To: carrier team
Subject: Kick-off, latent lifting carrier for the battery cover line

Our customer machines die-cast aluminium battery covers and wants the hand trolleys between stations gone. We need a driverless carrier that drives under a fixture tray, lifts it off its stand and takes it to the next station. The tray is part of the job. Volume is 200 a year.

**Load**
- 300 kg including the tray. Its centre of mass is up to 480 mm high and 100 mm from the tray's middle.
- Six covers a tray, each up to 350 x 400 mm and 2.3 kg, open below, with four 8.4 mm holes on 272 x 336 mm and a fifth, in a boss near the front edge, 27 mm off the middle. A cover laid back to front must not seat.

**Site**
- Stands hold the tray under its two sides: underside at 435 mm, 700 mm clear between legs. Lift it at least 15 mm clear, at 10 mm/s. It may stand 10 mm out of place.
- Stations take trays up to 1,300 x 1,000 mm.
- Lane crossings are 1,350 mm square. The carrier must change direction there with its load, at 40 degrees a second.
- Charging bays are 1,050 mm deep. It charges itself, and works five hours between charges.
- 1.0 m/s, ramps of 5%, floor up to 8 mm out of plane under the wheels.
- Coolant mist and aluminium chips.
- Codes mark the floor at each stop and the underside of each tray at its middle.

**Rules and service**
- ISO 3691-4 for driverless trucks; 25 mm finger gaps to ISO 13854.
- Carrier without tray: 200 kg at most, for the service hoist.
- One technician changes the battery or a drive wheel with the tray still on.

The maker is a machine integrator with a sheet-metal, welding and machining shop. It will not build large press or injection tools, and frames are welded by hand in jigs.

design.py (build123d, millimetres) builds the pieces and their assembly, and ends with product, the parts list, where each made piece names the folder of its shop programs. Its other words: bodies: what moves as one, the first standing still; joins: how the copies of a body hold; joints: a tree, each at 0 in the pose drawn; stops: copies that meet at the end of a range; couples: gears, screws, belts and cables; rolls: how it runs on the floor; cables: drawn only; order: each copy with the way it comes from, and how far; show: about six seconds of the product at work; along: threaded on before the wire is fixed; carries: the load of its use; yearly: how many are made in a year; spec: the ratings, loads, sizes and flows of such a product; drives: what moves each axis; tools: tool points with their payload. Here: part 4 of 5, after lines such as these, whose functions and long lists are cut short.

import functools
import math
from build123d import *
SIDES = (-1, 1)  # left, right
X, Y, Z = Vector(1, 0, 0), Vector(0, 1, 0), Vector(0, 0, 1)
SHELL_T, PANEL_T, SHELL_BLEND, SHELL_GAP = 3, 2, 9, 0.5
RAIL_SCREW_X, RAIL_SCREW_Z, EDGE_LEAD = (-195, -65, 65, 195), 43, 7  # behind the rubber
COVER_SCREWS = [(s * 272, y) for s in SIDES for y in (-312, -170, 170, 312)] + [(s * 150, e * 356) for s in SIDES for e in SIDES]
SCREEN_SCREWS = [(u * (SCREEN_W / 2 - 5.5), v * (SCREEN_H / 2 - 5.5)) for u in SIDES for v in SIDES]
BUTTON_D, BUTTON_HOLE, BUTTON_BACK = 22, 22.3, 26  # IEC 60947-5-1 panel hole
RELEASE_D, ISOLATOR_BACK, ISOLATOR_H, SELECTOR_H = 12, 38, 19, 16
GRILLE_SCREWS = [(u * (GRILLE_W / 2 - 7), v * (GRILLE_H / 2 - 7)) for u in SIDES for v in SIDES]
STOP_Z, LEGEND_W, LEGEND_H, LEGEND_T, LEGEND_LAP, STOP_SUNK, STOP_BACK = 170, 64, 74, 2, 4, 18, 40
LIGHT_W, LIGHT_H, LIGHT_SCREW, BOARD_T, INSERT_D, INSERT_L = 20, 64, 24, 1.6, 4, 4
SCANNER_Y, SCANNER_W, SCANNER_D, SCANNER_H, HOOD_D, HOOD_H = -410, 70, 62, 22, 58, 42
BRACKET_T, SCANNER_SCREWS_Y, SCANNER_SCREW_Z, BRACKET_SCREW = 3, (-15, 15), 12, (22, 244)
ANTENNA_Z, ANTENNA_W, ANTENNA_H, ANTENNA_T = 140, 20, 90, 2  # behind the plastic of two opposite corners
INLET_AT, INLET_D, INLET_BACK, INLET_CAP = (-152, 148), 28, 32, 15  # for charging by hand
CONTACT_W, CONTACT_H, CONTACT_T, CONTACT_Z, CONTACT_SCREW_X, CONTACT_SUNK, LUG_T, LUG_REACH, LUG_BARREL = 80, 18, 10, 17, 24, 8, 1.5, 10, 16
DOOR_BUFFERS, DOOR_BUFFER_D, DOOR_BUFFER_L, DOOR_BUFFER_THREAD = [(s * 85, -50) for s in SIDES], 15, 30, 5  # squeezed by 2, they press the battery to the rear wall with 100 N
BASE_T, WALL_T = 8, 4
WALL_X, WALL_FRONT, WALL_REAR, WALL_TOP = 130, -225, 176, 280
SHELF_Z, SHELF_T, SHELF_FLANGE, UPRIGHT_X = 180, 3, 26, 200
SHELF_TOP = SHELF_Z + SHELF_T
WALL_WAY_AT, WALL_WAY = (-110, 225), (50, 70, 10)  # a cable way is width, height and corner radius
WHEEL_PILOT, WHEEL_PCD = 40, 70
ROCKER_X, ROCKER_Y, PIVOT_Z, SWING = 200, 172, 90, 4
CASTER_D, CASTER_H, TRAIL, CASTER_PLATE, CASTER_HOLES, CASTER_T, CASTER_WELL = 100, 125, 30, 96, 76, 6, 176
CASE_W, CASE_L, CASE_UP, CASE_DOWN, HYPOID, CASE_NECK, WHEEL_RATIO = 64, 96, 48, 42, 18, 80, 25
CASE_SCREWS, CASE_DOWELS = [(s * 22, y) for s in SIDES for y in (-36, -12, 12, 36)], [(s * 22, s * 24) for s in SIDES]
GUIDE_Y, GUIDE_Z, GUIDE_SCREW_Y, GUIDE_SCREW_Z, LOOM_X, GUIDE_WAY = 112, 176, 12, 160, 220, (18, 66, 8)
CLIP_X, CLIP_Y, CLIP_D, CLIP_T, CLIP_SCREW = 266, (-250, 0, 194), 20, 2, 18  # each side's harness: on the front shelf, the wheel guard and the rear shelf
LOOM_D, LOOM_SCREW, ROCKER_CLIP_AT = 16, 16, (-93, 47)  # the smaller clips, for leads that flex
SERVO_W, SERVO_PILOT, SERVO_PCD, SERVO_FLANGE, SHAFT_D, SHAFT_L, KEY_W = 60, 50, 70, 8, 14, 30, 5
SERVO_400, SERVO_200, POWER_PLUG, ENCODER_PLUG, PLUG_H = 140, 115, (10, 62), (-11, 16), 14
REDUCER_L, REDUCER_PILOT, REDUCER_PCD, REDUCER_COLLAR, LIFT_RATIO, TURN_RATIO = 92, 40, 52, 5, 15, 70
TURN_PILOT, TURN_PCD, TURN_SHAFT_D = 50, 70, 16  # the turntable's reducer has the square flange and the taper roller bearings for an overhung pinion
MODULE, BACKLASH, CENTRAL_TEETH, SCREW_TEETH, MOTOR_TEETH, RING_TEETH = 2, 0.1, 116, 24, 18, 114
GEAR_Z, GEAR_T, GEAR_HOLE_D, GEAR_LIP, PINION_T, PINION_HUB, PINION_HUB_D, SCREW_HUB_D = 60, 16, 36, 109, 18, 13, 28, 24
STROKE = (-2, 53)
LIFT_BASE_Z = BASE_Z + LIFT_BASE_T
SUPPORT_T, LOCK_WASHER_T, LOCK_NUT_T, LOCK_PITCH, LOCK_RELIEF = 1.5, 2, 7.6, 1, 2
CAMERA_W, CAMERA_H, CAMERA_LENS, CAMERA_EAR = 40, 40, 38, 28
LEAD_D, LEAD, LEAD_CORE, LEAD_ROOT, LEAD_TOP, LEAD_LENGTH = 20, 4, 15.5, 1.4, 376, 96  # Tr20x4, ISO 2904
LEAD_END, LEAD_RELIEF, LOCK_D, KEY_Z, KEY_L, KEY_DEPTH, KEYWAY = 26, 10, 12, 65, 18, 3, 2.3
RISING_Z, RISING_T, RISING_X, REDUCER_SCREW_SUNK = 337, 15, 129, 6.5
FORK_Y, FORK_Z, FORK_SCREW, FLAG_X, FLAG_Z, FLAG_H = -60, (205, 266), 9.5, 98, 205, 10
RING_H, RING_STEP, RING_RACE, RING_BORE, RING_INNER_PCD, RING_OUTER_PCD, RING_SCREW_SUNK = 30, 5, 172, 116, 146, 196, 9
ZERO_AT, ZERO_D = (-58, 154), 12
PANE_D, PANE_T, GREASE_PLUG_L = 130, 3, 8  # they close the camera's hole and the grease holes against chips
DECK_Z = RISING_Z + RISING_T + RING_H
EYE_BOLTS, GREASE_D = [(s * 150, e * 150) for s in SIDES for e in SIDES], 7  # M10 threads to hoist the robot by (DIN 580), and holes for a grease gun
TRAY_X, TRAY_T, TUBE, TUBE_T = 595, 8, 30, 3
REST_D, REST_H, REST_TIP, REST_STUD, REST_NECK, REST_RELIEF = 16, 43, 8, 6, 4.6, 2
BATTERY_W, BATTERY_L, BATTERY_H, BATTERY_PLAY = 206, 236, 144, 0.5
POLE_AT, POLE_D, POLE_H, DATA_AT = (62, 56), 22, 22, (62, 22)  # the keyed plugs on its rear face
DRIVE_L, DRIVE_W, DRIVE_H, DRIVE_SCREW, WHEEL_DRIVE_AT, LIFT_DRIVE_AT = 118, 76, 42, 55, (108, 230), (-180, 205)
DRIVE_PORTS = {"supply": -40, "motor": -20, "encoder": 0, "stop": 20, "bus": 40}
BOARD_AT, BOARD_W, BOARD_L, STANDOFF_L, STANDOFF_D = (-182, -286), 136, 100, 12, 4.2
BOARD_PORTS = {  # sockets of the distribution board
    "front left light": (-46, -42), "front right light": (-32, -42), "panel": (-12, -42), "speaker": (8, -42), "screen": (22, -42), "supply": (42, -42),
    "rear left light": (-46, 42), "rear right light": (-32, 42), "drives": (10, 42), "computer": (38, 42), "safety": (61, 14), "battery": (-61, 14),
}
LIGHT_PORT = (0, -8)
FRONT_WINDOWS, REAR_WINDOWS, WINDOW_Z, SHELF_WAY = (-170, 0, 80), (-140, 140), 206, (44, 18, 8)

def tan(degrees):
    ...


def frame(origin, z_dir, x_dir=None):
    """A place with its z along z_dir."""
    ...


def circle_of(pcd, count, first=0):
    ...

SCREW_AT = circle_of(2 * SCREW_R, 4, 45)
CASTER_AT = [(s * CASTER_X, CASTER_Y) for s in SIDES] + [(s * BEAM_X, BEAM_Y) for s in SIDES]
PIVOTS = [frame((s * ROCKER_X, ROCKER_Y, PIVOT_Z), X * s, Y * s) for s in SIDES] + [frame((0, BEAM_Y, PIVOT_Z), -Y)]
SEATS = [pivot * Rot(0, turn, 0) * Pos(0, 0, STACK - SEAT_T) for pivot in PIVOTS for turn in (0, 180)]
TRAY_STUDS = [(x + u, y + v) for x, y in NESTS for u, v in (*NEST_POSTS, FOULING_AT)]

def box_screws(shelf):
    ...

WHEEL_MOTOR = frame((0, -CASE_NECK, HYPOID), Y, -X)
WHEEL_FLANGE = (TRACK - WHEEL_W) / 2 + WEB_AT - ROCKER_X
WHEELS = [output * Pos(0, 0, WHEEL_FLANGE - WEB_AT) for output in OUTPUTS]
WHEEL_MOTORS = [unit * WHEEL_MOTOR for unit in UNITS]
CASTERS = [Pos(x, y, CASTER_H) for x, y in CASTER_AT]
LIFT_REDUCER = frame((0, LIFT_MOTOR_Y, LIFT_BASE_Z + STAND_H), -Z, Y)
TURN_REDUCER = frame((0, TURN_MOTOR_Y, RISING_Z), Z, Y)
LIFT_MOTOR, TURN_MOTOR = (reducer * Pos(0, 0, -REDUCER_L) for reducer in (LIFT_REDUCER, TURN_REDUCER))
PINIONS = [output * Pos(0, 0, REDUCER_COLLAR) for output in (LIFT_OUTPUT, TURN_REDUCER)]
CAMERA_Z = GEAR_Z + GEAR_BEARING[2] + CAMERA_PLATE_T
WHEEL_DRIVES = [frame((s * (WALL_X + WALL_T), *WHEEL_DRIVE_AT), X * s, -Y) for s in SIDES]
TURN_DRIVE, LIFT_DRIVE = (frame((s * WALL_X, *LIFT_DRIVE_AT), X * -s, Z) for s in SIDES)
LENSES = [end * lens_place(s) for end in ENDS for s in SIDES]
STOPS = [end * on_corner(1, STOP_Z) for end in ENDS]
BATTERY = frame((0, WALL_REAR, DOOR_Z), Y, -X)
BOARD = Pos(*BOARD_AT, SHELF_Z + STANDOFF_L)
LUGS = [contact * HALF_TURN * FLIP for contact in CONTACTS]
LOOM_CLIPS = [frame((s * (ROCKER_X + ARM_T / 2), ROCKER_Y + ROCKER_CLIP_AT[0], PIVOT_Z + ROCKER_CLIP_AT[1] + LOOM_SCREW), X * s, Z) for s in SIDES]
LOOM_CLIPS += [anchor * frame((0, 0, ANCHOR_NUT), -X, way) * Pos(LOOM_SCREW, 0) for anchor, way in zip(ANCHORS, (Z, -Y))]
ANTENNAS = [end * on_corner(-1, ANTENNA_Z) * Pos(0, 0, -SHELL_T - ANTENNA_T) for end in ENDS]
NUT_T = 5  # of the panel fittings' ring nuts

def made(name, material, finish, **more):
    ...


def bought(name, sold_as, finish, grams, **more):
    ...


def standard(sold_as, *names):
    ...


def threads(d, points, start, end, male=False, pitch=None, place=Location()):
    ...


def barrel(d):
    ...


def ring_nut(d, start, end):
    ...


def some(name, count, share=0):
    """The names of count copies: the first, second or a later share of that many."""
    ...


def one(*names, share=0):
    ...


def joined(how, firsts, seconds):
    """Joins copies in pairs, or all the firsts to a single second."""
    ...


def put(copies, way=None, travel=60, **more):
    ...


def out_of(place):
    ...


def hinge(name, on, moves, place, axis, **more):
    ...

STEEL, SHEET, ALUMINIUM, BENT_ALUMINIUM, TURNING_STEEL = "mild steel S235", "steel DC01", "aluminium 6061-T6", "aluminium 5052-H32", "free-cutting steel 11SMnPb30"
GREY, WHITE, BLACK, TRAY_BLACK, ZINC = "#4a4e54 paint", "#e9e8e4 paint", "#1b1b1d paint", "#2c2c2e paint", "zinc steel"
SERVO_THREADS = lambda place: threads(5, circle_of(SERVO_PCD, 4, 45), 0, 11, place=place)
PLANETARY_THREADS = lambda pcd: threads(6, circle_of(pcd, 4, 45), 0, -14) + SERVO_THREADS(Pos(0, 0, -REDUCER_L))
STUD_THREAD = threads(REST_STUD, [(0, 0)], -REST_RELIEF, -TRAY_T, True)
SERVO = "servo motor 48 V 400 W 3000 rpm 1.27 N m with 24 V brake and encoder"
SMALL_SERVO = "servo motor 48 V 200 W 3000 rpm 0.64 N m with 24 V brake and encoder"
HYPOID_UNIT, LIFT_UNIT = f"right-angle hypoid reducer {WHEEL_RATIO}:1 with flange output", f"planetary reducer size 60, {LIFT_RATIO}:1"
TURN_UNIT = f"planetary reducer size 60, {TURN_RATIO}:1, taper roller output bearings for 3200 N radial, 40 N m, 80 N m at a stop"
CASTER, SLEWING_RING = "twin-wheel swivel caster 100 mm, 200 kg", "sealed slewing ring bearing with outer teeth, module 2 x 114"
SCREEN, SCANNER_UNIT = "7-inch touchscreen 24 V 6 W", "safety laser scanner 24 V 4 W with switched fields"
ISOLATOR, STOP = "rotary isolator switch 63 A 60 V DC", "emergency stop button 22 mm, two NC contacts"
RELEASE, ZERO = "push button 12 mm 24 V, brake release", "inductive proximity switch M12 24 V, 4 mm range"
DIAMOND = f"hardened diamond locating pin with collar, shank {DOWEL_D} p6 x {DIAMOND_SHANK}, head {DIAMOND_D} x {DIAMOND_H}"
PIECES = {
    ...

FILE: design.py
    **made("Distribution board", "FR4", "green plastic"), **made("Light board", "FR4", "white plastic"),
    **made("Front shell", "ABS", "#e9e8e4 plastic"), **made("Rear shell", "ABS", "#e9e8e4 plastic"), **made("Bumper rail", "aluminium 6063-T6", "aluminium"), **made("Bumper spacer", "aluminium 6063-T6", "aluminium"),
    **made("Lens", "PC", "#22dff0 plastic"), **made("Control plate", BENT_ALUMINIUM, "#dcdbda paint"), **made("Grille", "stainless steel 304", "stainless steel"),
    **made("Scanner bracket", SHEET, "#2a8fc4 paint"), **made("Charge block", "acetal (POM)", "black plastic"), **made("Charge contact", "copper", "copper"),
    **made("Side panel", SHEET, WHITE), **made("Inspection cover", SHEET, WHITE), **made("Upper cover", SHEET, WHITE), **made("Guard ring", SHEET, WHITE),
    **made("Service lid", SHEET, WHITE), **made("Battery door", SHEET, WHITE),
    **made("Tray plate", ALUMINIUM, TRAY_BLACK, threads=threads(REST_STUD, TRAY_STUDS, 0, TRAY_T)),
    **made("Long tube", "aluminium 6063-T6", TRAY_BLACK), **made("Short tube", "aluminium 6063-T6", TRAY_BLACK), **made("Runner", "aluminium 6063-T6", TRAY_BLACK),
    **made("Socket plate", ALUMINIUM, TRAY_BLACK), **made("Locator", ALUMINIUM, "aluminium"),
    **made("Nest post", TURNING_STEEL, ZINC, threads=STUD_THREAD), **made("Fouling pin", TURNING_STEEL, ZINC, threads=STUD_THREAD),
    **bought("Casting", "die-cast aluminium battery cover, the line's workpiece", "#c9cbcb paint", 2270, material="aluminium A380", prop=True),
    **bought("Buffer", "polyurethane stop pad 20 x 8, 95 Shore A, with M6 stud", "#8a3b1e rubber", 6, material="TPU", threads=threads(6, [(0, 0)], 0, -8, True)),
    **bought("Servo stator", SERVO, "black paint", 1400), **bought("Servo rotor", SERVO, "steel", 450),
    **bought("Lift servo stator", SMALL_SERVO, "black paint", 1100), **bought("Lift servo rotor", SMALL_SERVO, "steel", 320),
    **bought("Turn servo stator", SMALL_SERVO, "black paint", 1100), **bought("Turn servo rotor", SMALL_SERVO, "steel", 320),
    **bought("Wheel reducer case", HYPOID_UNIT, "aluminium", 2000, threads=threads(8, CASE_SCREWS, CASE_UP, CASE_UP - 14) + SERVO_THREADS(WHEEL_MOTOR)),
    **bought("Wheel reducer input", HYPOID_UNIT, "steel", 90),
    **bought("Wheel reducer output", HYPOID_UNIT, "steel", 1400, threads=threads(8, circle_of(WHEEL_PCD, 6), WHEEL_FLANGE, CASE_W / 2 + 1)),
    **bought("Lift reducer case", LIFT_UNIT, "aluminium", 750, threads=PLANETARY_THREADS(REDUCER_PCD)), **bought("Lift reducer input", LIFT_UNIT, "steel", 90), **bought("Lift reducer output", LIFT_UNIT, "steel", 360),
    **bought("Turn reducer case", TURN_UNIT, "aluminium", 1000, threads=PLANETARY_THREADS(TURN_PCD)), **bought("Turn reducer input", TURN_UNIT, "steel", 90), **bought("Turn reducer output", TURN_UNIT, "steel", 400),
    **bought("Caster top", CASTER, ZINC, 520), **bought("Caster fork", CASTER, ZINC, 570), **bought("Caster wheels", CASTER, "#8a3b1e rubber", 620),
    **bought("Screw bearing outer", "double-row angular contact bearing 3202-2RS", "steel", 40), **bought("Screw bearing inner", "double-row angular contact bearing 3202-2RS", "steel", 26),
    **bought("Gear bearing outer", "thin-section ball bearing 6818-2RS", "steel", 160), **bought("Gear bearing inner", "thin-section ball bearing 6818-2RS", "steel", 120),
    **bought("Slewing ring inner", SLEWING_RING, "steel", 2300), **bought("Slewing ring outer", SLEWING_RING, "steel", 3000, threads=threads(8, circle_of(RING_OUTER_PCD, 8, 22.5), RING_H, RING_H - 16)),
    **bought("Camera pane", f"toughened glass disc {PANE_D} x {PANE_T} with ground edge", "#cfdde0 plastic", 100), **bought("Grease plug", f"push-in rubber plug for a {GREASE_D} mm hole", "black rubber", 0.6, material="rubber NBR"),
    **bought("Edge lead bush", "push-in cable grommet for a 7 mm hole", "black rubber", 0.3, material="rubber EPDM"), **bought("Loom clip", f"nylon P-clip {LOOM_D} mm", "black plastic", 2, material="PA6"),
    **{name: {"bought": f"edge grommet for a {w} x {h} opening", "finish": "black rubber", "material": "rubber EPDM", "grams": 3} for name, (w, h, _) in (("Wall grommet", WALL_WAY), ("Guide grommet", GUIDE_WAY), ("Shelf grommet", SHELF_WAY))},
    **bought("Harness clip", f"nylon P-clip {CLIP_D} mm", "black plastic", 3, material="PA6"), **bought("Cable lug", "upright tubular cable lug 10 mm2, M5", "chrome", 6, material="copper"),
    **bought("Door buffer", "rubber buffer 15 x 30, 55 Shore A, with M4 insert", "black rubber", 8, material="rubber NR", threads=threads(4, [(0, 0)], 0, -DOOR_BUFFER_THREAD)),
    **bought("Support washer", "support washer DIN 988 S 15x21x1.5", "steel", 2), **bought("Lock washer", "small washer ISO 7092 12", "steel", 3),
    **bought("Lock nut", "self-locking bearing nut GUK M12x1", ZINC, 10, threads=ring_nut(LOCK_D, 0, LOCK_NUT_T)),
    **bought("Diamond pin", DIAMOND, "steel", 5), **bought("Seat diamond pin", DIAMOND, "steel", 5), **bought("Case diamond pin", DIAMOND, "steel", 5), **bought("Stand diamond pin", DIAMOND, "steel", 5),
    **bought("Key", "parallel key DIN 6885 A 5x5x18", "steel", 3),
    **bought("Camera", "code-reading camera with ring light 24 V 3 W", "black paint", 160),
    **bought("Fork switch", "optical fork switch 24 V", "black plastic", 5),
    **bought("Zero switch", ZERO, "chrome", 25, threads=threads(ZERO_D, [(0, 0)], -8, 35, True, 1)), **bought("Zero switch nut", "lock nut M12x1", "chrome", 4, threads=ring_nut(ZERO_D, 0, 4)),
    **bought("Battery", "slide-in LiFePO4 battery pack 48 V 30 Ah with BMS protection that wakes on a charger, thermistor, CAN and keyed plugs", "#23487e paint", 15000),
    **bought("Servo drive", "servo drive 48 V 15 A, 45 A peak, CAN, with two-channel STO, encoder output, and a brake output with its own supply and release inputs", "#30343a paint", 350),
    **bought("Computer", "fanless industrial computer 24 V 20 W", "#70757c paint", 900), **bought("Converter", "DC-DC converter 48 V to 24 V 240 W", "aluminium", 300),
    **bought("Safety relay", "safety controller 24 V 3 W with speed monitor, timed outputs and CAN", "#e8c11c plastic", 280), **bought("Fuse holder", "slow fuse 40 A 80 V DC in holder", "black plastic", 90),
    **bought("Control fuse", "fuse 10 A 80 V DC in two-pole holder", "black plastic", 30), **bought("Antenna", "self-adhesive flat Wi-Fi antenna with coaxial lead", "black plastic", 6),
    **bought("Precharge resistor", "aluminium-housed resistor 22 ohm 50 W", "aluminium", 30), **bought("Brake chopper", "brake chopper 58 V with its resistor, 50 W, 1 kW peak", "#30343a paint", 300),
    **bought("Wi-Fi client", "Wi-Fi client 24 V 3 W with two antenna sockets", "#30343a paint", 180), **bought("Inertial unit", "inertial sensor 24 V 1 W, CAN", "#c0281e paint", 50),
    **bought("Bus block", "two-pole distribution block 100 A with four slow branch fuses 15 A 80 V DC", "#70757c plastic", 200), **bought("Contactor", "DC contactor 100 A with mirror contact, coil 24 V 3 W", "black plastic", 190),
    **bought("Bumper edge", "rubber safety edge switch for a T rail", "#3a3b3c rubber", 200, material="rubber EPDM"),
    **bought("Screen", SCREEN, "black plastic", 520, threads=threads(3, SCREEN_SCREWS, 0, 5.6)), **bought("Screen glass", SCREEN, "#1f63d6 plastic", 50),
    **bought("Reset button", "push button 22 mm 24 V, red", "#c2505a plastic", 30, threads=barrel(BUTTON_D)), **bought("Start button", "push button 22 mm 24 V, steel", "stainless steel", 40, threads=barrel(BUTTON_D)),
    **bought("Selector", "selector switch 22 mm 24 V", "black plastic", 30, threads=barrel(BUTTON_D)), **bought("Button nut", "ring nut M22x1", "black plastic", 3, threads=ring_nut(BUTTON_D, 0, NUT_T)),
    **bought("Isolator handle", ISOLATOR, "#a9a9a9 plastic", 40, threads=barrel(BUTTON_D)), **bought("Isolator", ISOLATOR, "#70757c plastic", 130, threads=ring_nut(BUTTON_D, 0, -13)),
    **bought("Release button", RELEASE, "#6a1a1e plastic", 8, threads=barrel(RELEASE_D)), **bought("Release nut", "ring nut M12x1", "chrome", 2, threads=ring_nut(RELEASE_D, 0, NUT_T)),
    **bought("Speaker", "voice speaker module 24 V 5 W", "black plastic", 140, threads=threads(4, GRILLE_SCREWS, 0, -9)),
    **bought("Stop legend", "snap-in yellow recess cup for a 22 mm stop button", "#d8b43a plastic", 20, material="PA6"), **bought("Stop button", STOP, "#c0281e plastic", 35, threads=barrel(BUTTON_D)),
    **bought("Stop contacts", STOP, "black plastic", 35, threads=ring_nut(BUTTON_D, 0, -13)),
    **bought("Scanner", SCANNER_UNIT, "#2a8fc4 paint", 170, threads=[t for s in SIDES for t in threads(3, [(y, SCANNER_SCREW_Z) for y in SCANNER_SCREWS_Y], s * SCANNER_W / 2, s * (SCANNER_W / 2 - 8), place=Plane.YZ.location)]),
    **bought("Scanner hood", SCANNER_UNIT, "black plastic", 80),
    **bought("Charge socket", "touch-proof two-pole panel socket 50 A 80 V DC, keyed, with cap", "black plastic", 60, threads=barrel(INLET_D)), **bought("Socket nut", "ring nut M28x1", "black plastic", 4, threads=ring_nut(INLET_D, 0, NUT_T)),
    # Liquid threadlocker cracks ABS and PC: the light, shell, screen, speaker, bracket, door and rail screws, which pass through a shell, go in dry, with a nylon patch (DIN 267-28).
    # Every other screw into metal goes in with medium threadlocker.
    **standard("CLINCH M4", "Box nut", "Flange nut", "Shell nut", "Bracket nut", "Panel nut", "Hatch nut", "Clip nut", "Anchor nut"), **standard("CLINCH M5", "Clamp nut"), **standard("INSERT M3x4", "Lens insert"),
    **standard("BEARING 6205", "Pivot bearing outer", "Pivot bearing inner"),
    **standard("ISO4762 M3x8", "Board screw", "Screen screw", "Light screw"), **standard("ISO4762 M3x12", "Fork screw"),
    **standard("ISO4762 M4x6", "Guide screw"), **standard("ISO4762 M4x8", "Camera screw", "Drive screw", "Box screw", "Shelf screw", "Clip screw", "Loom screw", "Anchor screw"),
    **standard("ISO4762 M4x12", "Flag screw", "Charge screw"), **standard("ISO4762 M5x10", "Guard screw", "Battery screw", "Terminal screw"), **standard("ISO4762 M5x12", "Skirt screw", "Sleeve screw"),
    **standard("ISO4762 M5x16", "Servo screw", "Contact screw"), **standard("ISO4762 M5x25", "Locator screw", "Nut screw"), **standard("ISO4762 M5x35", "Hub screw"),
    **standard("ISO4762 M6x20", "Reducer screw"), **standard("ISO4762 M6x50", "Stand screw"),
    **standard("ISO4762 M8x10", "Zero target screw"), **standard("ISO4762 M8x16", "Caster screw"), **standard("ISO4762 M8x25", "Seat screw", "Stop screw", "Block screw"), **standard("ISO4762 M8x30", "Ring screw"),
    **standard("ISO4762 M8x20", "End screw", "Case screw", "Wheel screw", "Base screw", "Column screw"), **standard("ISO10642 M8x25", "Deck screw"), **standard("ISO10642 M8x20", "Pin screw"),
    **standard("ISO7380 M3x8", "Scanner screw"), **standard("ISO7380 M4x6", "Hatch screw", "Panel screw", "Buffer screw"), **standard("ISO7380 M4x8", "Retainer screw", "Shell screw", "Cover screw"),
    **standard("ISO7380 M4x10", "Speaker screw", "Door screw"), **standard("ISO7380 M4x12", "Bracket screw"), **standard("ISO7380 M4x25", "Rail screw"), **standard("ISO4026 M5x6", "Set screw"),
    **standard("ISO2338 8x20", "Dowel", "Seat dowel", "Case dowel", "Stand dowel"), **standard("ISO2338 8x50", "Locator pin"), **standard("STANDOFF M3x12", "Standoff"),
}

HANDS = ("left", "right")
CASTER_NAMES = ("rear left", "rear right", "front left", "front right")
CASTER_BODIES = ("left rocker", "right rocker", "beam", "beam")
TRAY_FRAME = [*some("Long tube", 2), *some("Short tube", 2), *some("Runner", 2)]


def on_pivot(k):
    return [*one("Pivot pin", "End washer", "End screw", share=k), *some("Pivot spacer", 2, k), *some("Pivot bearing inner", 2, k)]


def on_caster(k):
    return [*one("Caster plate", "Caster top", share=k), *some("Caster screw", 4, k)]


def on_boxes(name, place):
    """The screws or nuts of the boxes on the front shelf, the rear shelf or the base plate."""
    counts = [len(box_screws(on)) for on in ("front", "rear", "base")]
    return some(name, sum(counts[: place + 1]))[sum(counts[:place]) :]


def on_anchor(k):
    return [*one("Loom anchor", "Anchor nut", share=k), *one("Loom clip", "Loom screw", share=k + 2), *some("Anchor screw", 2, k)]


BODIES = {
    "frame": [],
    **{f"{hand} rocker": [*one("Rocker arm", "Drive plate", "Wheel reducer case", "Servo stator", "Loom clip", "Loom screw", "Case dowel", "Case diamond pin", share=k), *some("Case screw", 8, k), *some("Servo screw", 4, k), *on_pivot(k), *on_caster(k)] for k, hand in enumerate(HANDS)},
    **{f"{hand} wheel": [*one("Wheel reducer output", "Wheel hub", "Tyre", share=k), *some("Wheel screw", 6, k)] for k, hand in enumerate(HANDS)},
    **{f"{hand} rotor": one("Servo rotor", "Wheel reducer input", share=k) for k, hand in enumerate(HANDS)},
    "beam": ["Cross beam-1", *on_pivot(2), *on_caster(2), *on_caster(3)],
    **{f"{name} fork": one("Caster fork", share=k) for k, name in enumerate(CASTER_NAMES)},
    **{f"{name} caster": one("Caster wheels", share=k) for k, name in enumerate(CASTER_NAMES)},
    **{f"screw {k + 1}": one("Lift screw", "Key", "Screw pinion", "Support washer", "Screw bearing inner", "Lock washer", "Lock nut", share=k) for k in range(4)},
    "central gear": one("Central gear", "Gear bearing outer"),
    "lift pinion": one("Lift reducer output", "Motor pinion", "Set screw"),
    "lift rotor": one("Lift servo rotor", "Lift reducer input"),
    "rising plate": [*one("Rising plate", "Lift flag", "Slewing ring inner", "Zero switch", "Turn reducer case", "Turn servo stator"), *some("Zero switch nut", 2), *some("Lift nut", 4), *some("Nut screw", 16),
                     *some("Guide column", 2), *some("Column screw", 2), *some("Stop washer", 2), *some("Stop screw", 2), *some("Flag screw", 2), *some("Ring screw", 8), *one("Dowel", "Diamond pin", share=1),
                     "Camera-2", *some("Camera screw", 2, 1), *some("Reducer screw", 4, 1), *some("Servo screw", 4, 3), *on_anchor(1)],
    "turn pinion": ["Turn reducer output-1", "Turn pinion-1", "Set screw-2"],
    "turn rotor": one("Turn servo rotor", "Turn reducer input"),
    "deck": [*one("Slewing ring outer", "Deck plate", "Zero target screw", "Number plate", "Guard sleeve", "Sleeve flange", "Camera pane", "Tray plate", "Socket plate"), *some("Deck screw", 8), *some("Sleeve screw", 6), *one("Dowel", "Diamond pin", share=2), *some("Deck skirt", 2), *some("Skirt screw", 12),
             *some("Deck pad", 4), *some("Tray pin", 2), *some("Pin screw", 2), *some("Grease plug", 4), *TRAY_FRAME, *some("Nest post", 24), *some("Fouling pin", 6), *some("Locator", 6), *some("Locator pin", 6), *some("Locator screw", 12), *some("Casting", 6)],
}

JOINS = [
    # MIG fillet welds
    *joined("weld", [*some("Side wall", 2), *one("Front wall", "Rear wall", "Keel", "Front lug", "Rear lug"), *some("Post", 4), *some("Gusset", 2), *some("Battery rail", 2)], ["Base plate-1"]), *joined("weld", some("Gusset", 2), some("Side wall", 2)),
    *joined("weld", [*some("Side wall", 2), "Keel-1"], ["Front wall-1"]), *joined("weld", some("Side wall", 2), ["Rear wall-1"]), *joined("weld", some("Guide pad", 2), some("Side wall", 2)),
    *joined("weld", some("Drive plate", 2), some("Rocker arm", 2)), *joined("weld", some("Caster plate", 4), [*some("Rocker arm", 2), "Cross beam-1", "Cross beam-1"]),
    # TIG welds
    ["Guard ring-1", "Upper cover-1", "weld"], ["Guard sleeve-1", "Sleeve flange-1", "weld"], *joined("weld", TRAY_FRAME, ["Tray plate-1"]), *joined("weld", some("Runner", 2), ["Socket plate-1"]),
    *[join for end in some("Long tube", 2) for join in joined("weld", TRAY_FRAME[2:], [end])],
    *joined("press", some("Pivot bearing outer", 6), some("Bearing seat", 6)), ["Gear bearing outer-1", "Central gear-1", "press"],
    *joined("press", some("Guide bush", 4), [f"Guide block-{k}" for k in (1, 1, 2, 2)]),
    *[join for pin in ("Dowel", "Diamond pin") for join in joined("press", some(pin, 3), one("Lift base", "Rising plate", "Deck plate"))],
    *joined("press", [*some("Seat dowel", 2), *some("Seat diamond pin", 2)], [f"Bearing seat-{k}" for k in (1, 3, 1, 3)]), *joined("press", [*some("Case dowel", 2), *some("Case diamond pin", 2)], 2 * some("Drive plate", 2)),
    *joined("press", one("Stand dowel", "Stand diamond pin"), ["Lift base-1"]), *joined("press", some("Locator pin", 6), some("Locator", 6)),
    *joined("press", some("Standoff", 4), ["Front shelf-1"]), *joined("press", some("Clamp nut", 3), ["Rear wall-1"]), *joined("press", some("Clip nut", 2, 1), some("Wheel guard", 2)),
    *joined("press", some("Anchor nut", 2), some("Loom anchor", 2)),
    *[join for k, shelf in enumerate(one("Front shelf", "Rear shelf")) for join in joined("press", [*on_boxes("Box nut", k), *some("Flange nut", 2, k), *some("Shell nut", 2, k), *some("Bracket nut", 2, k), *some("Clip nut", 2, 2 * k)], [shelf])],
    *[join for k, panel in enumerate(some("Side panel", 2)) for join in joined("press", [*some("Panel nut", 4, k), *some("Hatch nut", 4, k)], [panel])],
    *joined("press", some("Lens insert", 8), [lens for lens in some("Lens", 4) for _ in SIDES]),
    *joined("snap", [*some("Bumper edge", 2), *some("Wall grommet", 2), *some("Guide grommet", 2)], [*some("Bumper rail", 2), *some("Side wall", 2), *some("Cable guide", 2)]),
    *joined("snap", some("Shelf grommet", 5), ["Front shelf-1"] * 3 + ["Rear shelf-1"] * 2), *joined("snap", some("Stop legend", 2), one("Front shell", "Rear shell")),
    *joined("press", some("Edge lead bush", 2), one("Front lug", "Rear lug")),
    *joined("overmould", some("Tyre", 2), some("Wheel hub", 2)),
    ["Camera pane-1", "Deck plate-1", "glue"], *joined("press", some("Grease plug", 4), ["Deck plate-1"]),
    *joined("glue", some("Deck pad", 4), ["Deck plate-1"]), ["Number plate-1", "Deck skirt-1", "glue"], *joined("glue", some("Antenna", 2), one("Front shell", "Rear shell")),
    *[["Battery-1", rail, "rests"] for rail in some("Battery rail", 2)],
    *[[runner, pad, "rests"] for k, runner in enumerate(some("Runner", 2)) for pad in some("Deck pad", 2, k)],
    *[[casting, post, "rests"] for k, casting in enumerate(some("Casting", 6)) for post in some("Nest post", 4, k)],
]

JOINTS = [
    *[hinge(f"{hand} rocker", "frame", f"{hand} rocker", PIVOTS[k].position, X, range=[-SWING, SWING], holds_by="load") for k, hand in enumerate(HANDS)],
    hinge("beam", "frame", "beam", PIVOTS[2].position, Y, range=[-SWING, SWING], holds_by="load"),
    *[hinge(f"{hand} wheel", f"{hand} rocker", f"{hand} wheel", WHEELS[k].position, X) for k, hand in enumerate(HANDS)],
    *[hinge(f"{hand} rotor", f"{hand} rocker", f"{hand} rotor", WHEEL_MOTORS[k].position, Y) for k, hand in enumerate(HANDS)],
    *[hinge(f"{name} swivel", CASTER_BODIES[k], f"{name} fork", CASTERS[k].position, Z) for k, name in enumerate(CASTER_NAMES)],
    *[hinge(f"{name} caster", f"{name} fork", f"{name} caster", (x, y + TRAIL, CASTER_D / 2), X) for name, (x, y) in zip(CASTER_NAMES, CASTER_AT)],
    {"name": "lift", "type": "slide", "on": "frame", "moves": "rising plate", "at": [0, 0, RISING_Z], "axis": [0, 0, 1], "range": list(STROKE)},
    *[hinge(f"screw {k + 1}", "frame", f"screw {k + 1}", (x, y, LIFT_BASE_Z), Z) for k, (x, y) in enumerate(SCREW_AT)],
    hinge("central gear", "frame", "central gear", (0, 0, GEAR_Z), Z),
    hinge("lift pinion", "frame", "lift pinion", LIFT_REDUCER.position, Z),
    hinge("lift rotor", "frame", "lift rotor", LIFT_MOTOR.position, Z),
    hinge("turntable", "rising plate", "deck", (0, 0, DECK_Z), Z),
    hinge("turn pinion", "rising plate", "turn pinion", TURN_REDUCER.position, Z),
    hinge("turn rotor", "rising plate", "turn rotor", TURN_MOTOR.position, Z),
]

COUPLES = [
    *[{"follows": f"{hand} rotor", "drive": f"{hand} wheel", "ratio": WHEEL_RATIO, "between": one("Wheel reducer input", "Wheel reducer output", share=k), "unit": True} for k, hand in enumerate(HANDS)],
    *[{"follows": f"screw {k + 1}", "drive": "lift", "ratio": -360 / LEAD, "between": one("Lift screw", "Lift nut", share=k)} for k in range(4)],
    {"follows": "central gear", "drive": "screw 1", "ratio": -SCREW_TEETH / CENTRAL_TEETH, "between": one("Central gear", "Screw pinion")},
    {"follows": "lift pinion", "drive": "central gear", "ratio": -CENTRAL_TEETH / MOTOR_TEETH, "between": one("Motor pinion", "Central gear")},
    {"follows": "lift rotor", "drive": "lift pinion", "ratio": LIFT_RATIO, "between": one("Lift reducer input", "Lift reducer output"), "unit": True},
    {"follows": "turn pinion", "drive": "turntable", "ratio": -RING_TEETH / MOTOR_TEETH, "between": one("Turn pinion", "Slewing ring outer")},
    {"follows": "turn rotor", "drive": "turn pinion", "ratio": TURN_RATIO, "between": one("Turn reducer input", "Turn reducer output"), "unit": True},
]


def caster_steps(k):
    return [put(one("Caster top", "Caster fork", "Caster wheels", share=k), -Z), put(some("Caster screw", 4, k), -Z, 20)]


def pivot_steps(k):
    """A bearing is pressed into each seat; spacers, seats and arm then go onto the pin, and the end screw clamps the stack."""
    out, steps = out_of(PIVOTS[k]), []
    for n, way in ((2 * k, out), (2 * k + 1, -out)):
        steps += [put(one("Pivot spacer", share=n), way, 20), put([f"@seat {n + 1}"], way, 30)]
    return [*steps, put(one("Pivot pin", share=k), out, 70), put(one("End washer", share=k), -out, 20), put(one("End screw", share=k), -out, 25)]


def servo_steps(motor, k, way):
    return [put(motor, way, 40), put(some("Servo screw", 4, k), way, 20)]


def rocker_steps(k):
    return [
        put(one("Rocker arm", share=k)), put(one("Drive plate", "Caster plate", share=k), -Z, 20), put(one("Case dowel", "Case diamond pin", share=k), -Z, 20),
        put(one("Wheel reducer case", "Wheel reducer input", "Wheel reducer output", share=k), -Z, 110), put(some("Case screw", 8, k), Z, 25),
        *servo_steps(one("Servo stator", "Servo rotor", share=k), k, -Y), *caster_steps(k), *pivot_steps(k),
        put(one("Loom clip", share=k), X * SIDES[k], 10), put(one("Loom screw", share=k), X * SIDES[k], 12),
    ]


def light_steps(end):
    ways = [(k, out_of(LENSES[k])) for k in (2 * end, 2 * end + 1)]
    return [step for k, out in ways for step in (put([f"@lens {k + 1}"], out, 15), put(one("Light board", share=k), -out, 20), put(some("Light screw", 2, k), -out, 12))]


def corner_steps(end):
    out = out_of(STOPS[end])
    return [put(one("Stop legend", share=end), out, 30), put(one("Stop button", share=end), out, 45), put(one("Stop contacts", share=end), -out, 20), put(one("Antenna", share=end), -out_of(ANTENNAS[end]), 10)]


def end_steps(end):
    out = Y * SIDES[end]
    return [put([f"@{('front', 'rear')[end]} end"], out, 130), put(some("Shell screw", 2, end), out, 15), put(one("Bumper spacer", share=end), out, 20),
            put(one("Bumper rail", share=end), out, 140), put(some("Rail screw", 4, end), out, 30), put(one("Bumper edge", share=end), out, 150),
            put(one("Scanner bracket", share=end), out, 70), put(some("Bracket screw", 2, end), out, 12), put(one("Scanner", "Scanner hood", share=end), out, 70),
            *[put(some("Scanner screw", 2, 2 * end + k), X * -s * SIDES[end], 12) for k, s in enumerate(SIDES)]]


def flank_steps(k):
    out = X * SIDES[k]
    panel = group(f"{HANDS[k]} panel", put(one("Side panel", share=k)), put(some("Panel nut", 4, k), -Z, 10), put(some("Hatch nut", 4, k), -out, 10))
    return [panel, put([f"@{HANDS[k]} panel"], out, 50), put(some("Panel screw", 4, k), out, 15)]


def wheel_steps(k):
    out = X * SIDES[k]
    return [put([f"@wheel {k + 1}"], out, 100), put(some("Wheel screw", 6, k), out, 70), put(one("Inspection cover", share=k), out, 15), put(some("Hatch screw", 4, k), out, 15)]


def group(name, *steps):
    return {"group": name, "steps": list(steps)}


def anchor_group(k):
    out = out_of(LOOM_CLIPS[k + 2])
    return group(f"anchor {k + 1}", put(one("Loom anchor", share=k)), put(one("Anchor nut", share=k), -out, 10), put(one("Loom clip", share=k + 2), out, 10), put(one("Loom screw", share=k + 2), out, 12))


def shelf_clips(end):
    return [put(some("Harness clip", 2, 2 * end), Z, 10), put(some("Clip screw", 2, 2 * end), Z, 12)]


def gearmotor(k, name, pinion):
    out, radial = out_of(PINIONS[k]), out_of(PINIONS[k] * frame((0, 0, 0), Y))
    return group(f"{name} gearmotor", put(one(*(f"{name} reducer {part}" for part in ("case", "input", "output")))), put(one(pinion), out, 40), put(one("Set screw", share=k), radial, 25),
                 *servo_steps(one(f"{name} servo stator", f"{name} servo rotor"), k + 2, -out))


ORDER = [
    put(["Base plate-1"]), put(one("Front wall", "Rear wall"), Z, 260), put(some("Side wall", 2), Z, 260), put(some("Guide pad", 2), Z, 100), put(["Keel-1"], -Y, 60),
    put([*one("Front lug", "Rear lug"), *some("Post", 4), *some("Gusset", 2), *some("Battery rail", 2)], Z, 260),
    put(some("Clamp nut", 3), -Y, 10), put(["Battery clamp-1"], Y, 20), put(some("Battery screw", 3), Y, 15),
    put(some("Buffer", 6), Z, 20), put(["Edge lead bush-1"], Y, 10), put(["Edge lead bush-2"], -Y, 10),
    put(one("Inertial unit", "Brake chopper"), Z, 60), put(on_boxes("Box screw", 2), Z, 12),
    *[group(f"seat {n + 1}", put(one("Bearing seat", share=n)), put(one("Pivot bearing outer", "Pivot bearing inner", share=n), out_of(SEATS[n]), 25),
            *[put(one("Seat dowel", "Seat diamond pin", share=n // 2), -Z, 20)] * (n in (0, 2))) for n in range(6)],
    *[group(f"wheel {k + 1}", put(one("Wheel hub", share=k)), put(one("Tyre", share=k), in_place="poured")) for k in range(2)],
    *[group(f"{hand} rocker", *rocker_steps(k)) for k, hand in enumerate(HANDS)],
    group("beam", put(["Cross beam-1"]), put(some("Caster plate", 2, 1), -Z, 20), *caster_steps(2), *caster_steps(3), *pivot_steps(2)),
    put(["@left rocker"], Z, 290), put(["@right rocker"], Z, 290), put(["@beam"], Z, 290), put(some("Seat screw", 12), Z, 30),
    *[step for k, s in enumerate(SIDES) for step in (
        put(one("Cable guide", share=k), Z, 120), put(some("Guide screw", 2, k), X * s, 12), put(one("Guide grommet", share=k), Z, 10), put(one("Wall grommet", share=k), X * s, 15),
        put(one("Servo drive", share=k), X * s), put(some("Drive screw", 2, k), X * s, 12),
        put(one("Servo drive", share=k + 2), Z, 150), put(some("Drive screw", 2, k + 2), path=[[-60 * s, 0, 0], [0, 0, 160]]))],
    *[group(f"guard {k + 1}", put(one("Wheel guard", share=k)), put(one("Clip nut", share=k + 2), -Z, 10), put(one("Harness clip", share=k + 2), Z, 10), put(one("Clip screw", share=k + 2), Z, 12)) for k in range(2)],
    put(["@guard 1"], Z, 160), put(["@guard 2"], Z, 160), put(some("Guard screw", 4), Z, 15),
    group("central gear", put(["Central gear-1"]), put(one("Gear bearing outer", "Gear bearing inner"), -Z, 20)),
    *[group(f"screw {k + 1}", put(one("Lift screw", share=k)), put(one("Key", share=k), X, 10), put(one("Screw pinion", share=k), -Z, 55), put(one("Support washer", share=k), -Z, 35)) for k in range(4)],
    gearmotor(0, "Lift", "Motor pinion"), gearmotor(1, "Turn", "Turn pinion"), anchor_group(0), anchor_group(1),
    group("lift motor", put(["Motor stand-1"]), put(["@Lift gearmotor"], Z, 50), put(some("Reducer screw", 4), -Z, 40)),
    group("lift", put(["Lift base-1"]), put(one("Dowel", "Diamond pin"), -Z, 20), put(one("Stand dowel", "Stand diamond pin"), Z, 20),
          *[put(one("Screw bearing outer", "Screw bearing inner", share=k), Z, 25) for k in range(4)], put(some("Bearing retainer", 4), Z, 15), put(some("Retainer screw", 12), Z, 12),
          put(["Gear hub-1"], Z, 15), put(["@central gear"], Z, 25), put(["Camera plate-1"], Z, 15), put(some("Hub screw", 4), Z, 40), put(["Camera-1"], Z, 30), put(some("Camera screw", 2), Z, 12),
          *[put([f"@screw {k + 1}"], Z, 60) for k in range(4)], put(some("Lock washer", 4), -Z, 20), put(some("Lock nut", 4), -Z, 20),
          put(["@lift motor"], Z, 60), put(some("Stand screw", 4), Z, 55),
          *[put(one("Lift nut", share=k), Z, LEAD_LENGTH, lead=LEAD, at=[x, y, RISING_Z]) for k, (x, y) in enumerate(SCREW_AT)]),
    put(["@lift"], Z, 270), put(some("Base screw", 4), Z, 30), put(some("Fork switch", 2), -X, 20), put(some("Fork screw", 4), -X, 15),
    put(["@anchor 1"], Z, 120), put(some("Anchor screw", 2), X, 12),
    # Each guide is screwed to its pad with its column in it; the eight screws get their last turn when the rising plate has lined the columns up.
    *[step for k, s in enumerate(SIDES) for step in (
        group(f"guide {k + 1}", put(one("Guide block", share=k)), put(one("Guide bush", share=2 * k), -Z, 35), put(one("Guide bush", share=2 * k + 1), Z, 35),
              put(one("Guide column", share=k), Z, 150), put(one("Stop washer", share=k), -Z, 15), put(one("Stop screw", share=k), -Z, 30)),
        put([f"@guide {k + 1}"], Z, 270), put(some("Block screw", 4, k), X * s, 30))],
    group("rising plate", put(["Rising plate-1"]), put(one("Dowel", "Diamond pin", share=1), Z, 20),
          put(["Lift flag-1"], -Z, 20), put(some("Flag screw", 2), -Z, 15), put(["Camera-2"], -Z, 30), put(some("Camera screw", 2, 1), -Z, 12), put(["@anchor 2"], -Z, 20), put(some("Anchor screw", 2, 1), -Z, 12),
          put(["@Turn gearmotor"], -Z, 45), put(some("Reducer screw", 4, 1), Z, 40), put(["Zero switch-1"], -Z, 45), put(["Zero switch nut-1"], -Z, 20), put(["Zero switch nut-2"], Z, 25)),
    put(["@rising plate"], Z, 270), put([*some("Nut screw", 16), *some("Column screw", 2)], Z, 30),
    put(one("Slewing ring inner", "Slewing ring outer"), Z, 40), put(some("Ring screw", 8), Z, 45),
    group("front shelf", put(["Front shelf-1"]), put([*some("Standoff", 4), *on_boxes("Box nut", 0), *some("Flange nut", 2), *some("Clip nut", 2)], -Z, 20),
          put([*some("Shelf grommet", 3), *some("Bracket nut", 2), *some("Shell nut", 2)], Y, 10), *shelf_clips(0),
          put(one("Computer", "Converter", "Safety relay", "Distribution board"), Z, 110), put([*on_boxes("Box screw", 0), *some("Board screw", 4)], Z, 12)),
    group("rear shelf", put(["Rear shelf-1"]), put([*on_boxes("Box nut", 1), *some("Flange nut", 2, 1), *some("Clip nut", 2, 2)], -Z, 10), put([*some("Shelf grommet", 5)[3:], *some("Bracket nut", 2, 1), *some("Shell nut", 2, 1)], -Y, 10), *shelf_clips(1),
          put([*one("Fuse holder", "Control fuse", "Wi-Fi client", "Bus block", "Precharge resistor"), *some("Contactor", 3)], Z, 110), put(on_boxes("Box screw", 1), Z, 12)),
    put(["@front shelf"], Z, 120), put(["@rear shelf"], Z, 120), put(some("Shelf screw", 10), Z, 12),
    group("charger", put(["Charge block-1"]), put(some("Charge contact", 2), Y, 15), put([*some("Contact screw", 4), *some("Cable lug", 2)], -Y, 20), put(some("Terminal screw", 2), -Y, 25)),
    *[group(f"lens {k + 1}", put(one("Lens", share=k)), put(some("Lens insert", 2, k), -out_of(LENSES[k]), 10)) for k in range(4)],
    group("front end", put(["Front shell-1"]), *light_steps(0),
          put(one("Screen", "Screen glass"), -Y, 40), put(some("Screen screw", 4), Y, 12), put(one("Control plate", "Grille"), -Y, 15),
          put(one("Reset button", "Start button", "Selector", "Isolator handle", "Release button"), -Y, 35), put([*some("Button nut", 3), *one("Isolator", "Release nut", "Speaker")], Y, 30), put(some("Speaker screw", 4), -Y, 15), *corner_steps(0)),
    group("rear end", put(["Rear shell-1"]), *light_steps(1), *corner_steps(1), put(["Charge socket-1"], Y, 40), put(["Socket nut-1"], -Y, 35)),
    *end_steps(0), *end_steps(1), put(["@charger"], Y, 30), put(some("Charge screw", 2), Y, 20),
    *flank_steps(0), *flank_steps(1),
    group("upper cover", put(["Upper cover-1"]), put(["Guard ring-1"], Z, 20)), put(["@upper cover"], Z, 110), *[put(one("Service lid", share=k), path=[[0, 0, 10], [0, 240 * s, 0]]) for k, s in enumerate(SIDES)],
    put(some("Cover screw", len(COVER_SCREWS)), Z, 12),
    group("sleeve", put(["Sleeve flange-1"]), put(["Guard sleeve-1"], -Z, 20)),
    group("deck", put(["Deck plate-1"]), put([*one("Dowel", "Diamond pin", share=2), "Zero target screw-1", *some("Deck skirt", 2)], -Z, 20), put(some("Skirt screw", 12), -Z, 15),
          put([*some("Deck pad", 4), *some("Tray pin", 2), "Camera pane-1", *some("Grease plug", 4)], Z, 15), put(some("Pin screw", 2), -Z, 25), put(["Number plate-1"], -Y, 15), put(["@sleeve"], -Z, 100), put(some("Sleeve screw", 6), -Z, 15)),
    put(["@deck"], Z, 110), put(some("Deck screw", 8), Z, 30),
    # Wheels and battery go into the closed body, the way they come out in service: each behind a cover with four screws.
    *wheel_steps(0), *wheel_steps(1),
    group("battery door", put(["Battery door-1"]), put(some("Door buffer", 2), -Y, 10), put(some("Buffer screw", 2), Y, 12)),
    put(["Battery-1"], Y, 300), put(["@battery door"], Y, 40), put(some("Door screw", 4), Y, 15),
    group("tray", put(["Tray plate-1"]), put(some("Long tube", 2), -Z, 40), put(TRAY_FRAME[2:], -Z, 40), put(["Socket plate-1"], -Z, 20),
          put([*some("Nest post", 24), *some("Fouling pin", 6), *some("Locator", 6)], Z, 20), put(some("Locator screw", 12), -Z, 30), put(some("Locator pin", 6), Z, 30)),
    put(["@tray"], Z, 40), put(some("Casting", 6), Z, 30),
]


def cable(d, colour, *runs):
    """A cable from runs (body, corner, corner, ...), with its corners rounded; it hangs free from one run to the next."""
    through = []
    for body, *corners in runs:
        corners = [Vector(p) for p in corners]
        ways = [(b - a).normalized() for a, b in zip(corners, corners[1:])]
        spots = [(corners[0], ways[0])]
        for corner, before, after in zip(corners[1:], ways, ways[1:]):
            reach = BEND * d * tan(before.get_angle(after) / 2)
            spots += [(corner - before * reach, before), (corner + after * reach, after)]
        through += [[body, [round(v, 1) for v in p], [round(v, 3) for v in way]] for p, way in [*spots, (corners[-1], ways[-1])]]
    return {"d": d, "finish": f"{colour} rubber", "through": through}


def plug(place, x, y, z, out):
    """The two first corners of a cable that leaves a face of a unit along that face's z."""
    return [(place * Pos(x, y, z + h)).position for h in (0, out)]


def port(drive, name, shift=0, out=26):
    return plug(drive, DRIVE_PORTS[name], shift, DRIVE_H, out)


def socket(name, z):
    return plug(BOARD, *BOARD_PORTS[name], BOARD_T, z - SHELF_Z - STANDOFF_L - BOARD_T)


def servo_plug(motor, length, which, out):
    """Its angled plug sends the lead along the motor, toward the shaft."""
    return plug(motor, which[0], (SERVO_W + PLUG_H) / 2, which[1] + 9 - length, out)


def pole(x, y, dy=0):
    """Where a lead leaves one of the plugs on the battery's rear face."""
    return (BATTERY * Pos(x + math.copysign(POLE_D / 2 + 3, x), y + dy, BATTERY_L + POLE_H / 2)).position


def lug_plug(k, out):
    """The last two corners of the lead to a charge contact's lug."""
    return plug(LUGS[k], LUG_REACH, 0, LUG_BARREL, out)[::-1]


def light_plug(k, out=42):
    return plug(LENSES[k], *LIGHT_PORT, -SHELL_T - BOARD_T, -out)[::-1]


def stop_plug(k, z):
    """Out of a stop button's contacts, and up past the shelf to the height z."""
    start, turn = plug(STOPS[k], 0, 0, -STOP_SUNK - LEGEND_T - STOP_BACK, -14)
    return [start, turn, (turn.X, turn.Y, z)]


def antenna_plug(k):
    return plug(ANTENNAS[k], 0, ANTENNA_H / 2 - 6, 0, -14)[::-1]


def clipped(side, lane, *ys):
    """Corners on one lane of the bundle that runs through a side's harness clips."""
    x, z = ((-2, -5.5), (-5.5, 2), (0, 6.8), (5.5, -5), (7.2, 0.5), (5.5, 5.6), (1, 1.5))[lane]
    return [(side * (CLIP_X + x), y, SHELF_TOP + CLIP_T + CLIP_D / 2 + 0.5 + z) for y in ys]


def loomed(k, lane, *zs):
    """Corners above and below the clip on the frame (k = 0) or the rising plate (k = 1), on one lane of the lift's loop."""
    x, y = ((-3.8, 0), (1.5, 5.6), (2.3, -5.8), (5.4, -2), (5.1, 2.8))[lane]
    eye = (LOOM_CLIPS[k + 2] * Pos(0, 0, CLIP_T + LOOM_D / 2 + 0.5)).position
    return [(eye.X + x, eye.Y - y * SIDES[k], z) for z in zs]


def lift_loop(d, colour, lane, before, high, low, after):
    """A lead that goes down through the frame's clip from the height high, hangs in a loop, and rises through the other clip to low."""
    return cable(d, colour, (ON, *before, *loomed(0, lane, high, 170)), ("rising plate", *loomed(1, lane, 170, low), *after))


def wheel_cables(k):
    """Power with brake, and encoder: along the rocker to its clip, and up through the guide to the drive."""
    s, rocker, cables = SIDES[k], f"{HANDS[k]} rocker", []
    eye = (LOOM_CLIPS[k] * Pos(0, 0, CLIP_T + LOOM_D / 2 + 0.5)).position
    for d, colour, which, name, rise, level_y in ((9, "orange", POWER_PLUG, "motor", -1.5, -62), (4, "green", ENCODER_PLUG, "encoder", 5.6, -130)):
        end, out = port(WHEEL_DRIVES[k], name, 0, LOOM_X - WALL_X - WALL_T - DRIVE_H)
        lane = [(eye.X, y, eye.Z + rise) for y in (level_y, eye.Y + 8)]
        cables.append(cable(d, colour, (rocker, *servo_plug(WHEEL_MOTORS[k], SERVO_400, which, 16), *lane), (ON, (out.X, out.Y, GUIDE_Z + 10), out, end)))
    return cables


def drive_chain(d, colour, name, drop, out):
    """A lead looped from the turn drive to the lift drive, and from each through its wall to the wheel drive on that side."""
    cables = [cable(d, colour, (ON, port(TURN_DRIVE, name, 4)[0], port(LIFT_DRIVE, name, -4)[0]))]
    for s, inner, outer in zip(SIDES, (TURN_DRIVE, LIFT_DRIVE), WHEEL_DRIVES):
        (start, turn), (end, last) = port(inner, name, s * 18, 17), port(outer, name, s * drop, out)
        cables.append(cable(d, colour, (ON, start, turn, (turn.X, -126, turn.Z), (last.X, -126, last.Z), last, end)))
    return cables


BEND = 3.3  # radius of a cable's bends, in diameters
ON = "frame"

# 48 V rail: battery, 30 Ah -> slow fuse 40 A -> isolator -> two contactors in series -> bus block, on 10 mm2 leads. The rail floats, and the frame carries no current.
#   The first contactor closes first, and a 22 ohm resistor across the second charges the drives with 2.5 A at most; the second follows after half a second.
#   The bus block has a 15 A slow fuse for each branch: left wheel drive, right wheel drive, and lift with turn drive on 2 x 2.5 mm2; brake chopper on 2 x 1.5 mm2.
#   A 400 W wheel motor takes 10 A, and 30 A for two seconds; a 200 W motor 5 A, and 8 A at its drive's limit. The chopper takes what braking returns above 58 V.
# Charging: contacts -> charge contactor -> the 40 A fuse -> battery. The contacts are dead until the computer, docked, has the BMS close that contactor.
#   The charge socket lies on the battery's side of that contactor and of the isolator, so a charger plugged in by hand needs nothing on board to be running.
#   It wakes a BMS that has cut off, and feeds converter and release button at once, even with the battery out; so does a portable 48 V pack, to push the robot.
#   The BMS lives on its own cells, and reports charge, current and cell temperature over CAN.
# 24 V rail: first contactor's live terminal -> fuse 10 A -> converter, 10 A -> distribution board, so it is on with the isolator, whatever the contactors do.
#   The board's fuses feed computer, safety relay with both scanners, screen, speaker, lights, the charge contactor's coil and the drives' logic: 5 A in all.
# Stop circuit: stop buttons, bumper edges and both scanners go to the safety relay, on two channels. Its yellow lead to the four drives carries both STO channels
#   and the only supply of the four spring brakes, 1.2 A. A trip slows the wheels at 0.8 m/s2, which asks a friction of 0.23 of the tyres, and 0.4 with the load off centre.
#   Down a ramp, which the computer's map marks, the robot keeps to 0.5 m/s and the drives slow it at 0.4 m/s2, so that a stop takes the same 1.25 s.
#   The relay watches the wheels slow down, and cuts STO and brake supply at standstill, or after 1.4 s whatever any program does; for lift and turntable, after 0.3 s.
#   Stop buttons and edges then also drop both contactors, whose mirror contacts it reads before a reset; a scanner stop leaves them closed.
#   The same lead brings back the wheels' encoder signals, the fork switches and the zero switch. From them it picks the leading scanner's field, and trips above that field's speed:
#   950 long at 1.0 m/s (150 to respond, 625 to stop) and as wide as the tray; 250 at 0.3 m/s (45 and 56), the most in reverse, where it is as wide as the tray too, and under a tray on its stand, where it is as wide as the body;
#   none for the last 250 to the charger, at 0.05 m/s, where the rear edge stops the robot in 3 mm, within its rubber and under 400 N (ISO 3691-4).
#   A turned tray stands out beyond the edges, so unless the zero switch shows the deck square, both fields are 300 longer and the robot does not dock.
#   The release button, while held, feeds the wheel brakes straight from the 24 V rail, over the board and the drives' release inputs; STO stays on.
# Each servo has an orange lead (phases and brake; 4 x 1.5 mm2 for 400 W, 4 x 0.75 mm2 for 200 W, and a pair) and a green one (encoder) to its drive.
#   The fork switches go to the lift drive, the zero switch to the turn drive.
# CAN runs from the computer over the board to drives, inertial unit, safety relay and battery. Cameras and Wi-Fi client are fed over their Ethernet leads.
CABLES = [
    # 48 V; the battery's leads have slack to pull its plugs and lay them beside the doorway, and the isolator's to draw the front shell off
    cable(8, "red", (ON, pole(*POLE_AT), (-126, 423, 186), (-126, 385, WINDOW_Z), (-126, 243, WINDOW_Z))),  # battery to fuse
    cable(8, "red", (ON, (-182, 228, 190), *clipped(-1, 0, 228, -345), (10, -345, 206), (10, -403, 206), (60, -403, 132), (-103, -403, 132))),  # to the isolator
    cable(8, "red", (ON, (-103, -403, 112), (87, -403, 112), (87, -403, 206), (87, -343, 206), (232, -343, 190), *clipped(1, 0, -316, 216), (264, 288, 239), (235, 288, 239))),  # to the first contactor
    cable(8, "red", (ON, (226, 317, 239), (226, 346, 239), (160, 346, 239), (160, 317, 239))),
    cable(8, "red", (ON, (164, 283, 239), (164, 272, 239), (164, 244, 229), (164, 233, 229))),
    cable(3, "red", (ON, (192, 251, 199), (192, 251, 239), (192, 312, 239), (169, 312, 239))), cable(3, "red", (ON, (154, 251, 199), (154, 251, 239), (154, 283, 239))),  # precharge
    cable(8, "black", (ON, pole(-POLE_AT[0], POLE_AT[1]), (127, 423, 186), (127, 385, WINDOW_Z), (127, 238, WINDOW_Z))),  # battery minus to bus block
    cable(8, "black", (ON, (185, 208, 230), (212, 208, 230), *port(WHEEL_DRIVES[1], "supply", 0, 36)[::-1])),  # the four branches, two cores each
    cable(8, "black", (ON, (135, 208, 230), (-206, 208, 230), *port(WHEEL_DRIVES[0], "supply", 0, 30)[::-1])),
    cable(8, "black", (ON, (198, 204, 198), (220, 204, 198), *clipped(1, 1, 50, -126), (60, -126, 206), *port(LIFT_DRIVE, "supply", 15, 28)[::-1])),
    cable(8, "black", (ON, port(LIFT_DRIVE, "supply", -15)[0], port(TURN_DRIVE, "supply", 15)[0])),
    cable(6, "black", (ON, (183, 198, 194), (183, 170, 194), (264, 170, 130), (264, 170, 73))),
    # charging
    cable(8, "red", (ON, (-160, 238, 223), (-160, 249, 223), (-160, 270, 239), (-160, 281, 239))),
    cable(8, "red", (ON, (-154, 315, 239), (-154, 333, 239), (-154, 348, WINDOW_Z), (-154, 396, WINDOW_Z), *lug_plug(1, 22))),
    cable(8, "black", (ON, (135, 228, 230), (70, 228, 230), (-20, 275, 256), (-128, 334, 246), (-142, 348, WINDOW_Z), (-142, 400, WINDOW_Z), *lug_plug(0, 28))),
    cable(8, "red", (ON, (-151, 286, 239), (-100, 286, 239), (140, 334, 250), (154, 348, WINDOW_Z), (154, 414, WINDOW_Z), (157, 414, 160))),  # the charge socket
    cable(8, "black", (ON, (130, 238, 218), (130, 322, 218), (143, 350, WINDOW_Z), (143, 414, WINDOW_Z), (147, 414, 160))),
    cable(4, "purple", (ON, *socket("battery", 240), (-252, -190, 240), *clipped(-1, 2, -50, 212), (-240, 249, 218), (-134, 250, 209), (-134, 423, 209), (-134, 423, 148), pole(*DATA_AT, -4))),  # the BMS
    cable(3, "grey", (ON, pole(*DATA_AT, 4), (-134, 412, 156), (-134, 412, 203), (-134, 330, 203), (-144, 314, 203))),  # the charge contactor's coil
    # 24 V
    cable(4, "red", (ON, (229, 283, 239), (229, 262, 239), (229, 262, 211), (229, 238, 211))),  # from the first contactor's live terminal to the control fuse
    cable(4, "black", (ON, (198, 228, 200), (212, 228, 200))),
    cable(6, "black", (ON, (230, 218, 211), (230, 180, 211), (266, 70, 211), *clipped(1, 2, 20, -140), (250, -190, 214), (148, -190, 205), (148, -249, 200))),  # to the converter
    cable(4, "grey", (ON, (88, -300, 200), (73, -300, 200), (73, -300, 246), *socket("supply", 246)[::-1])),
    # servos and their switches
    *wheel_cables(0), *wheel_cables(1),
    cable(8, "orange", (ON, *servo_plug(LIFT_MOTOR, SERVO_200, POWER_PLUG, 46), *port(LIFT_DRIVE, "motor", -14, 44)[::-1])),
    cable(4, "green", (ON, *servo_plug(LIFT_MOTOR, SERVO_200, ENCODER_PLUG, 72), *port(LIFT_DRIVE, "encoder", 8, 30)[::-1])),
    cable(3, "grey", (ON, (126, FORK_Y, 209), (126, FORK_Y, 262))),  # fork switches
    cable(3, "grey", (ON, (126, FORK_Y - 13, 266), (126, -132, 272), (62, -132, 272), *port(LIFT_DRIVE, "bus", 7, 26)[::-1])),
    lift_loop(8, "orange", 0, [*port(TURN_DRIVE, "motor", 0, 28), (-60, -100, 250)], 250, 314, servo_plug(TURN_MOTOR, SERVO_200, POWER_PLUG, 113)[::-1]),
    lift_loop(4, "green", 1, [*port(TURN_DRIVE, "encoder", 10, 38), (-66, -100, 262)], 262, 310, servo_plug(TURN_MOTOR, SERVO_200, ENCODER_PLUG, 146)[::-1]),
    lift_loop(3, "grey", 2, [*port(TURN_DRIVE, "bus", -7, 47), (-44, -100, 240)], 240, 296, [(*ZERO_AT, 296), (*ZERO_AT, RISING_Z - 14)]),
    lift_loop(4, "blue", 3, [(-44, -252, 222), (-44, -218, 222), (-44, -218, 270), (-44, -100, 270)], 250, 301, [(-10, 50, 301), (-10, CAMERA_W / 2, 301)]),  # tray camera
    cable(4, "blue", (ON, (-36, -252, 222), (-36, -218, 222), (-36, -218, 276), (-36, -100, 276), *loomed(0, 4, 276, 190), (-12, -12, 150), (-12, -12, CAMERA_Z + CAMERA_H))),  # floor camera
    # CAN, with the drives' 24 V for logic and the release button's core
    cable(4, "purple", (ON, *socket("drives", 254), (-70, -240, 254), *port(TURN_DRIVE, "bus", 17, 18)[::-1])),
    *drive_chain(4, "purple", "bus", -15, 15),
    cable(4, "purple", (ON, *port(WHEEL_DRIVES[0], "bus", -16, 54), (-252, 166, 214), (-252, 166, 53))),  # inertial unit
    cable(4, "blue", (ON, (-240, 255, 202), (-240, 240, 202), *clipped(-1, 1, 214, -60), (-236, -205, 232), (-150, -232, 266), (-80, -232, 266), (-80, -232, 205), (-80, -252, 205))),  # Wi-Fi
    cable(3, "black", (ON, (-256, 255, 204), (-256, 244, 204), *clipped(-1, 6, 222, -270), (-274, -330, 204), (-272, -372, 196), *antenna_plug(0))),
    cable(3, "black", (ON, (-202, 321, 204), (-202, 357, 204), (-202, 357, 274), (212, 357, 274), (220, 364, 200), *antenna_plug(1))),
    # distribution board; the leads to the front shell hang in service loops
    cable(4, "grey", (ON, *socket("computer", 226), (-110, -262, 226), (-90, -262, 226))),
    cable(5, "grey", (ON, *socket("safety", 254), (160, -272, 254), (191, -259, 247))),
    cable(4, "grey", (ON, *socket("front left light", 232), *light_plug(0))),
    cable(4, "grey", (ON, *socket("front right light", 274), (215, -334, 274), *light_plug(1))),
    cable(4, "grey", (ON, *socket("rear left light", 256), (-276, -190, 250), *clipped(-1, 4, -50, 230), (-274, 330, 246), *light_plug(3))),
    cable(4, "grey", (ON, *socket("rear right light", 264), (262, -244, 264), *clipped(1, 5, -50, 230), (274, 330, 246), *light_plug(2))),
    cable(4, "grey", (ON, *socket("panel", 224), (-158, -356, WINDOW_Z), (-158, -387, WINDOW_Z), (-158, -387, 128), (-206, -392, 128), (-206, -398, 168), (-178, -398, 168), (-178, -415, 168))),
    cable(3, "grey", (ON, (-169, -420, 168), (-145, -420, 168))), cable(3, "grey", (ON, (-178, -420, 159), (-178, -420, 131))),
    cable(3, "grey", (ON, (-178, -420, 113), (-178, -420, 66), (-147, -420, 66))),
    cable(3, "grey", (ON, *socket("speaker", 254), (-40, -340, 254), (97, -358, 246), (97, -358, WINDOW_Z), (97, -388, WINDOW_Z), (97, -388, 135), (205, -392, 135), (205, -392, 170), (205, -409, 170))),
    cable(3, "grey", (ON, *socket("screen", 238), (-14, -356, 238), (-14, -356, WINDOW_Z), (-14, -386, WINDOW_Z), (-14, -386, 90), (-40, -386, 90), (-40, -386, 160), (-40, -409, 160))),
    cable(4, "blue", (ON, (60, -322, WINDOW_Z), (74, -322, WINDOW_Z), (74, -387, WINDOW_Z), (36, -387, 90), (2, -387, 90), (2, -387, 160), (2, -409, 160))),  # video and touch
    # stop circuit
    cable(4, "yellow", (ON, (11, -361, 262), (11, -346, 262), (165, -322, 250), (191, -313, 247))),
    cable(4, "yellow", (ON, (11, 361, 262), (11, 344, 262), (230, 344, 262), (262, 280, 262), *clipped(1, 6, 208, -260), (246, -260, 204))),
    cable(4, "blue", (ON, (-11, -361, 262), (-11, -322, 262), (-11, -322, 233))),  # the scanners' data
    cable(4, "blue", (ON, (-11, 361, 262), (-11, 344, 262), (-230, 344, 262), (-284, 270, 240), (-282, 236, 194), *clipped(-1, 3, 212, -50), (-282, -120, 192), (-282, -200, 214), (-140, -236, 214), (-62, -238, 222), (-62, -252, 222))),
    cable(4, "yellow", (ON, *stop_plug(0, 215), (215, -323, 215))),
    cable(4, "yellow", (ON, *stop_plug(1, 222), (-262, 310, 226), *clipped(-1, 5, 214, -50), (-266, -180, 258), (-180, -232, 276), (205, -232, 276), (205, -259, 276), (205, -259, 253))),
    cable(3, "yellow", (ON, (0, -461, RAIL_SCREW_Z), (0, -420, RAIL_SCREW_Z), (232, -420, RAIL_SCREW_Z), (274, -366, 60), (274, -350, 215), (274, -305, 215), (246, -305, 215))),
    cable(3, "yellow", (ON, (0, 461, RAIL_SCREW_Z), (0, 420, RAIL_SCREW_Z), (150, 429, RAIL_SCREW_Z), (232, 428, RAIL_SCREW_Z), (286, 374, 60), *clipped(1, 3, 352, -290), (271.5, -290, 215), (246, -290, 215))),
    cable(5, "yellow", (ON, (246, -274, 204), *clipped(1, 4, -274, 305), (248, 305, 200))),  # the contactors' coils and mirror contacts
    cable(5, "yellow", (ON, (204, 300, 208), (182, 300, 208))),
    cable(5, "yellow", (ON, (196, -254, 247), (196, -235, 247), (70, -235, 240), *port(LIFT_DRIVE, "stop", -17, 18)[::-1])),  # STO and brake supply
    *drive_chain(5, "yellow", "stop", 5, 22),
]
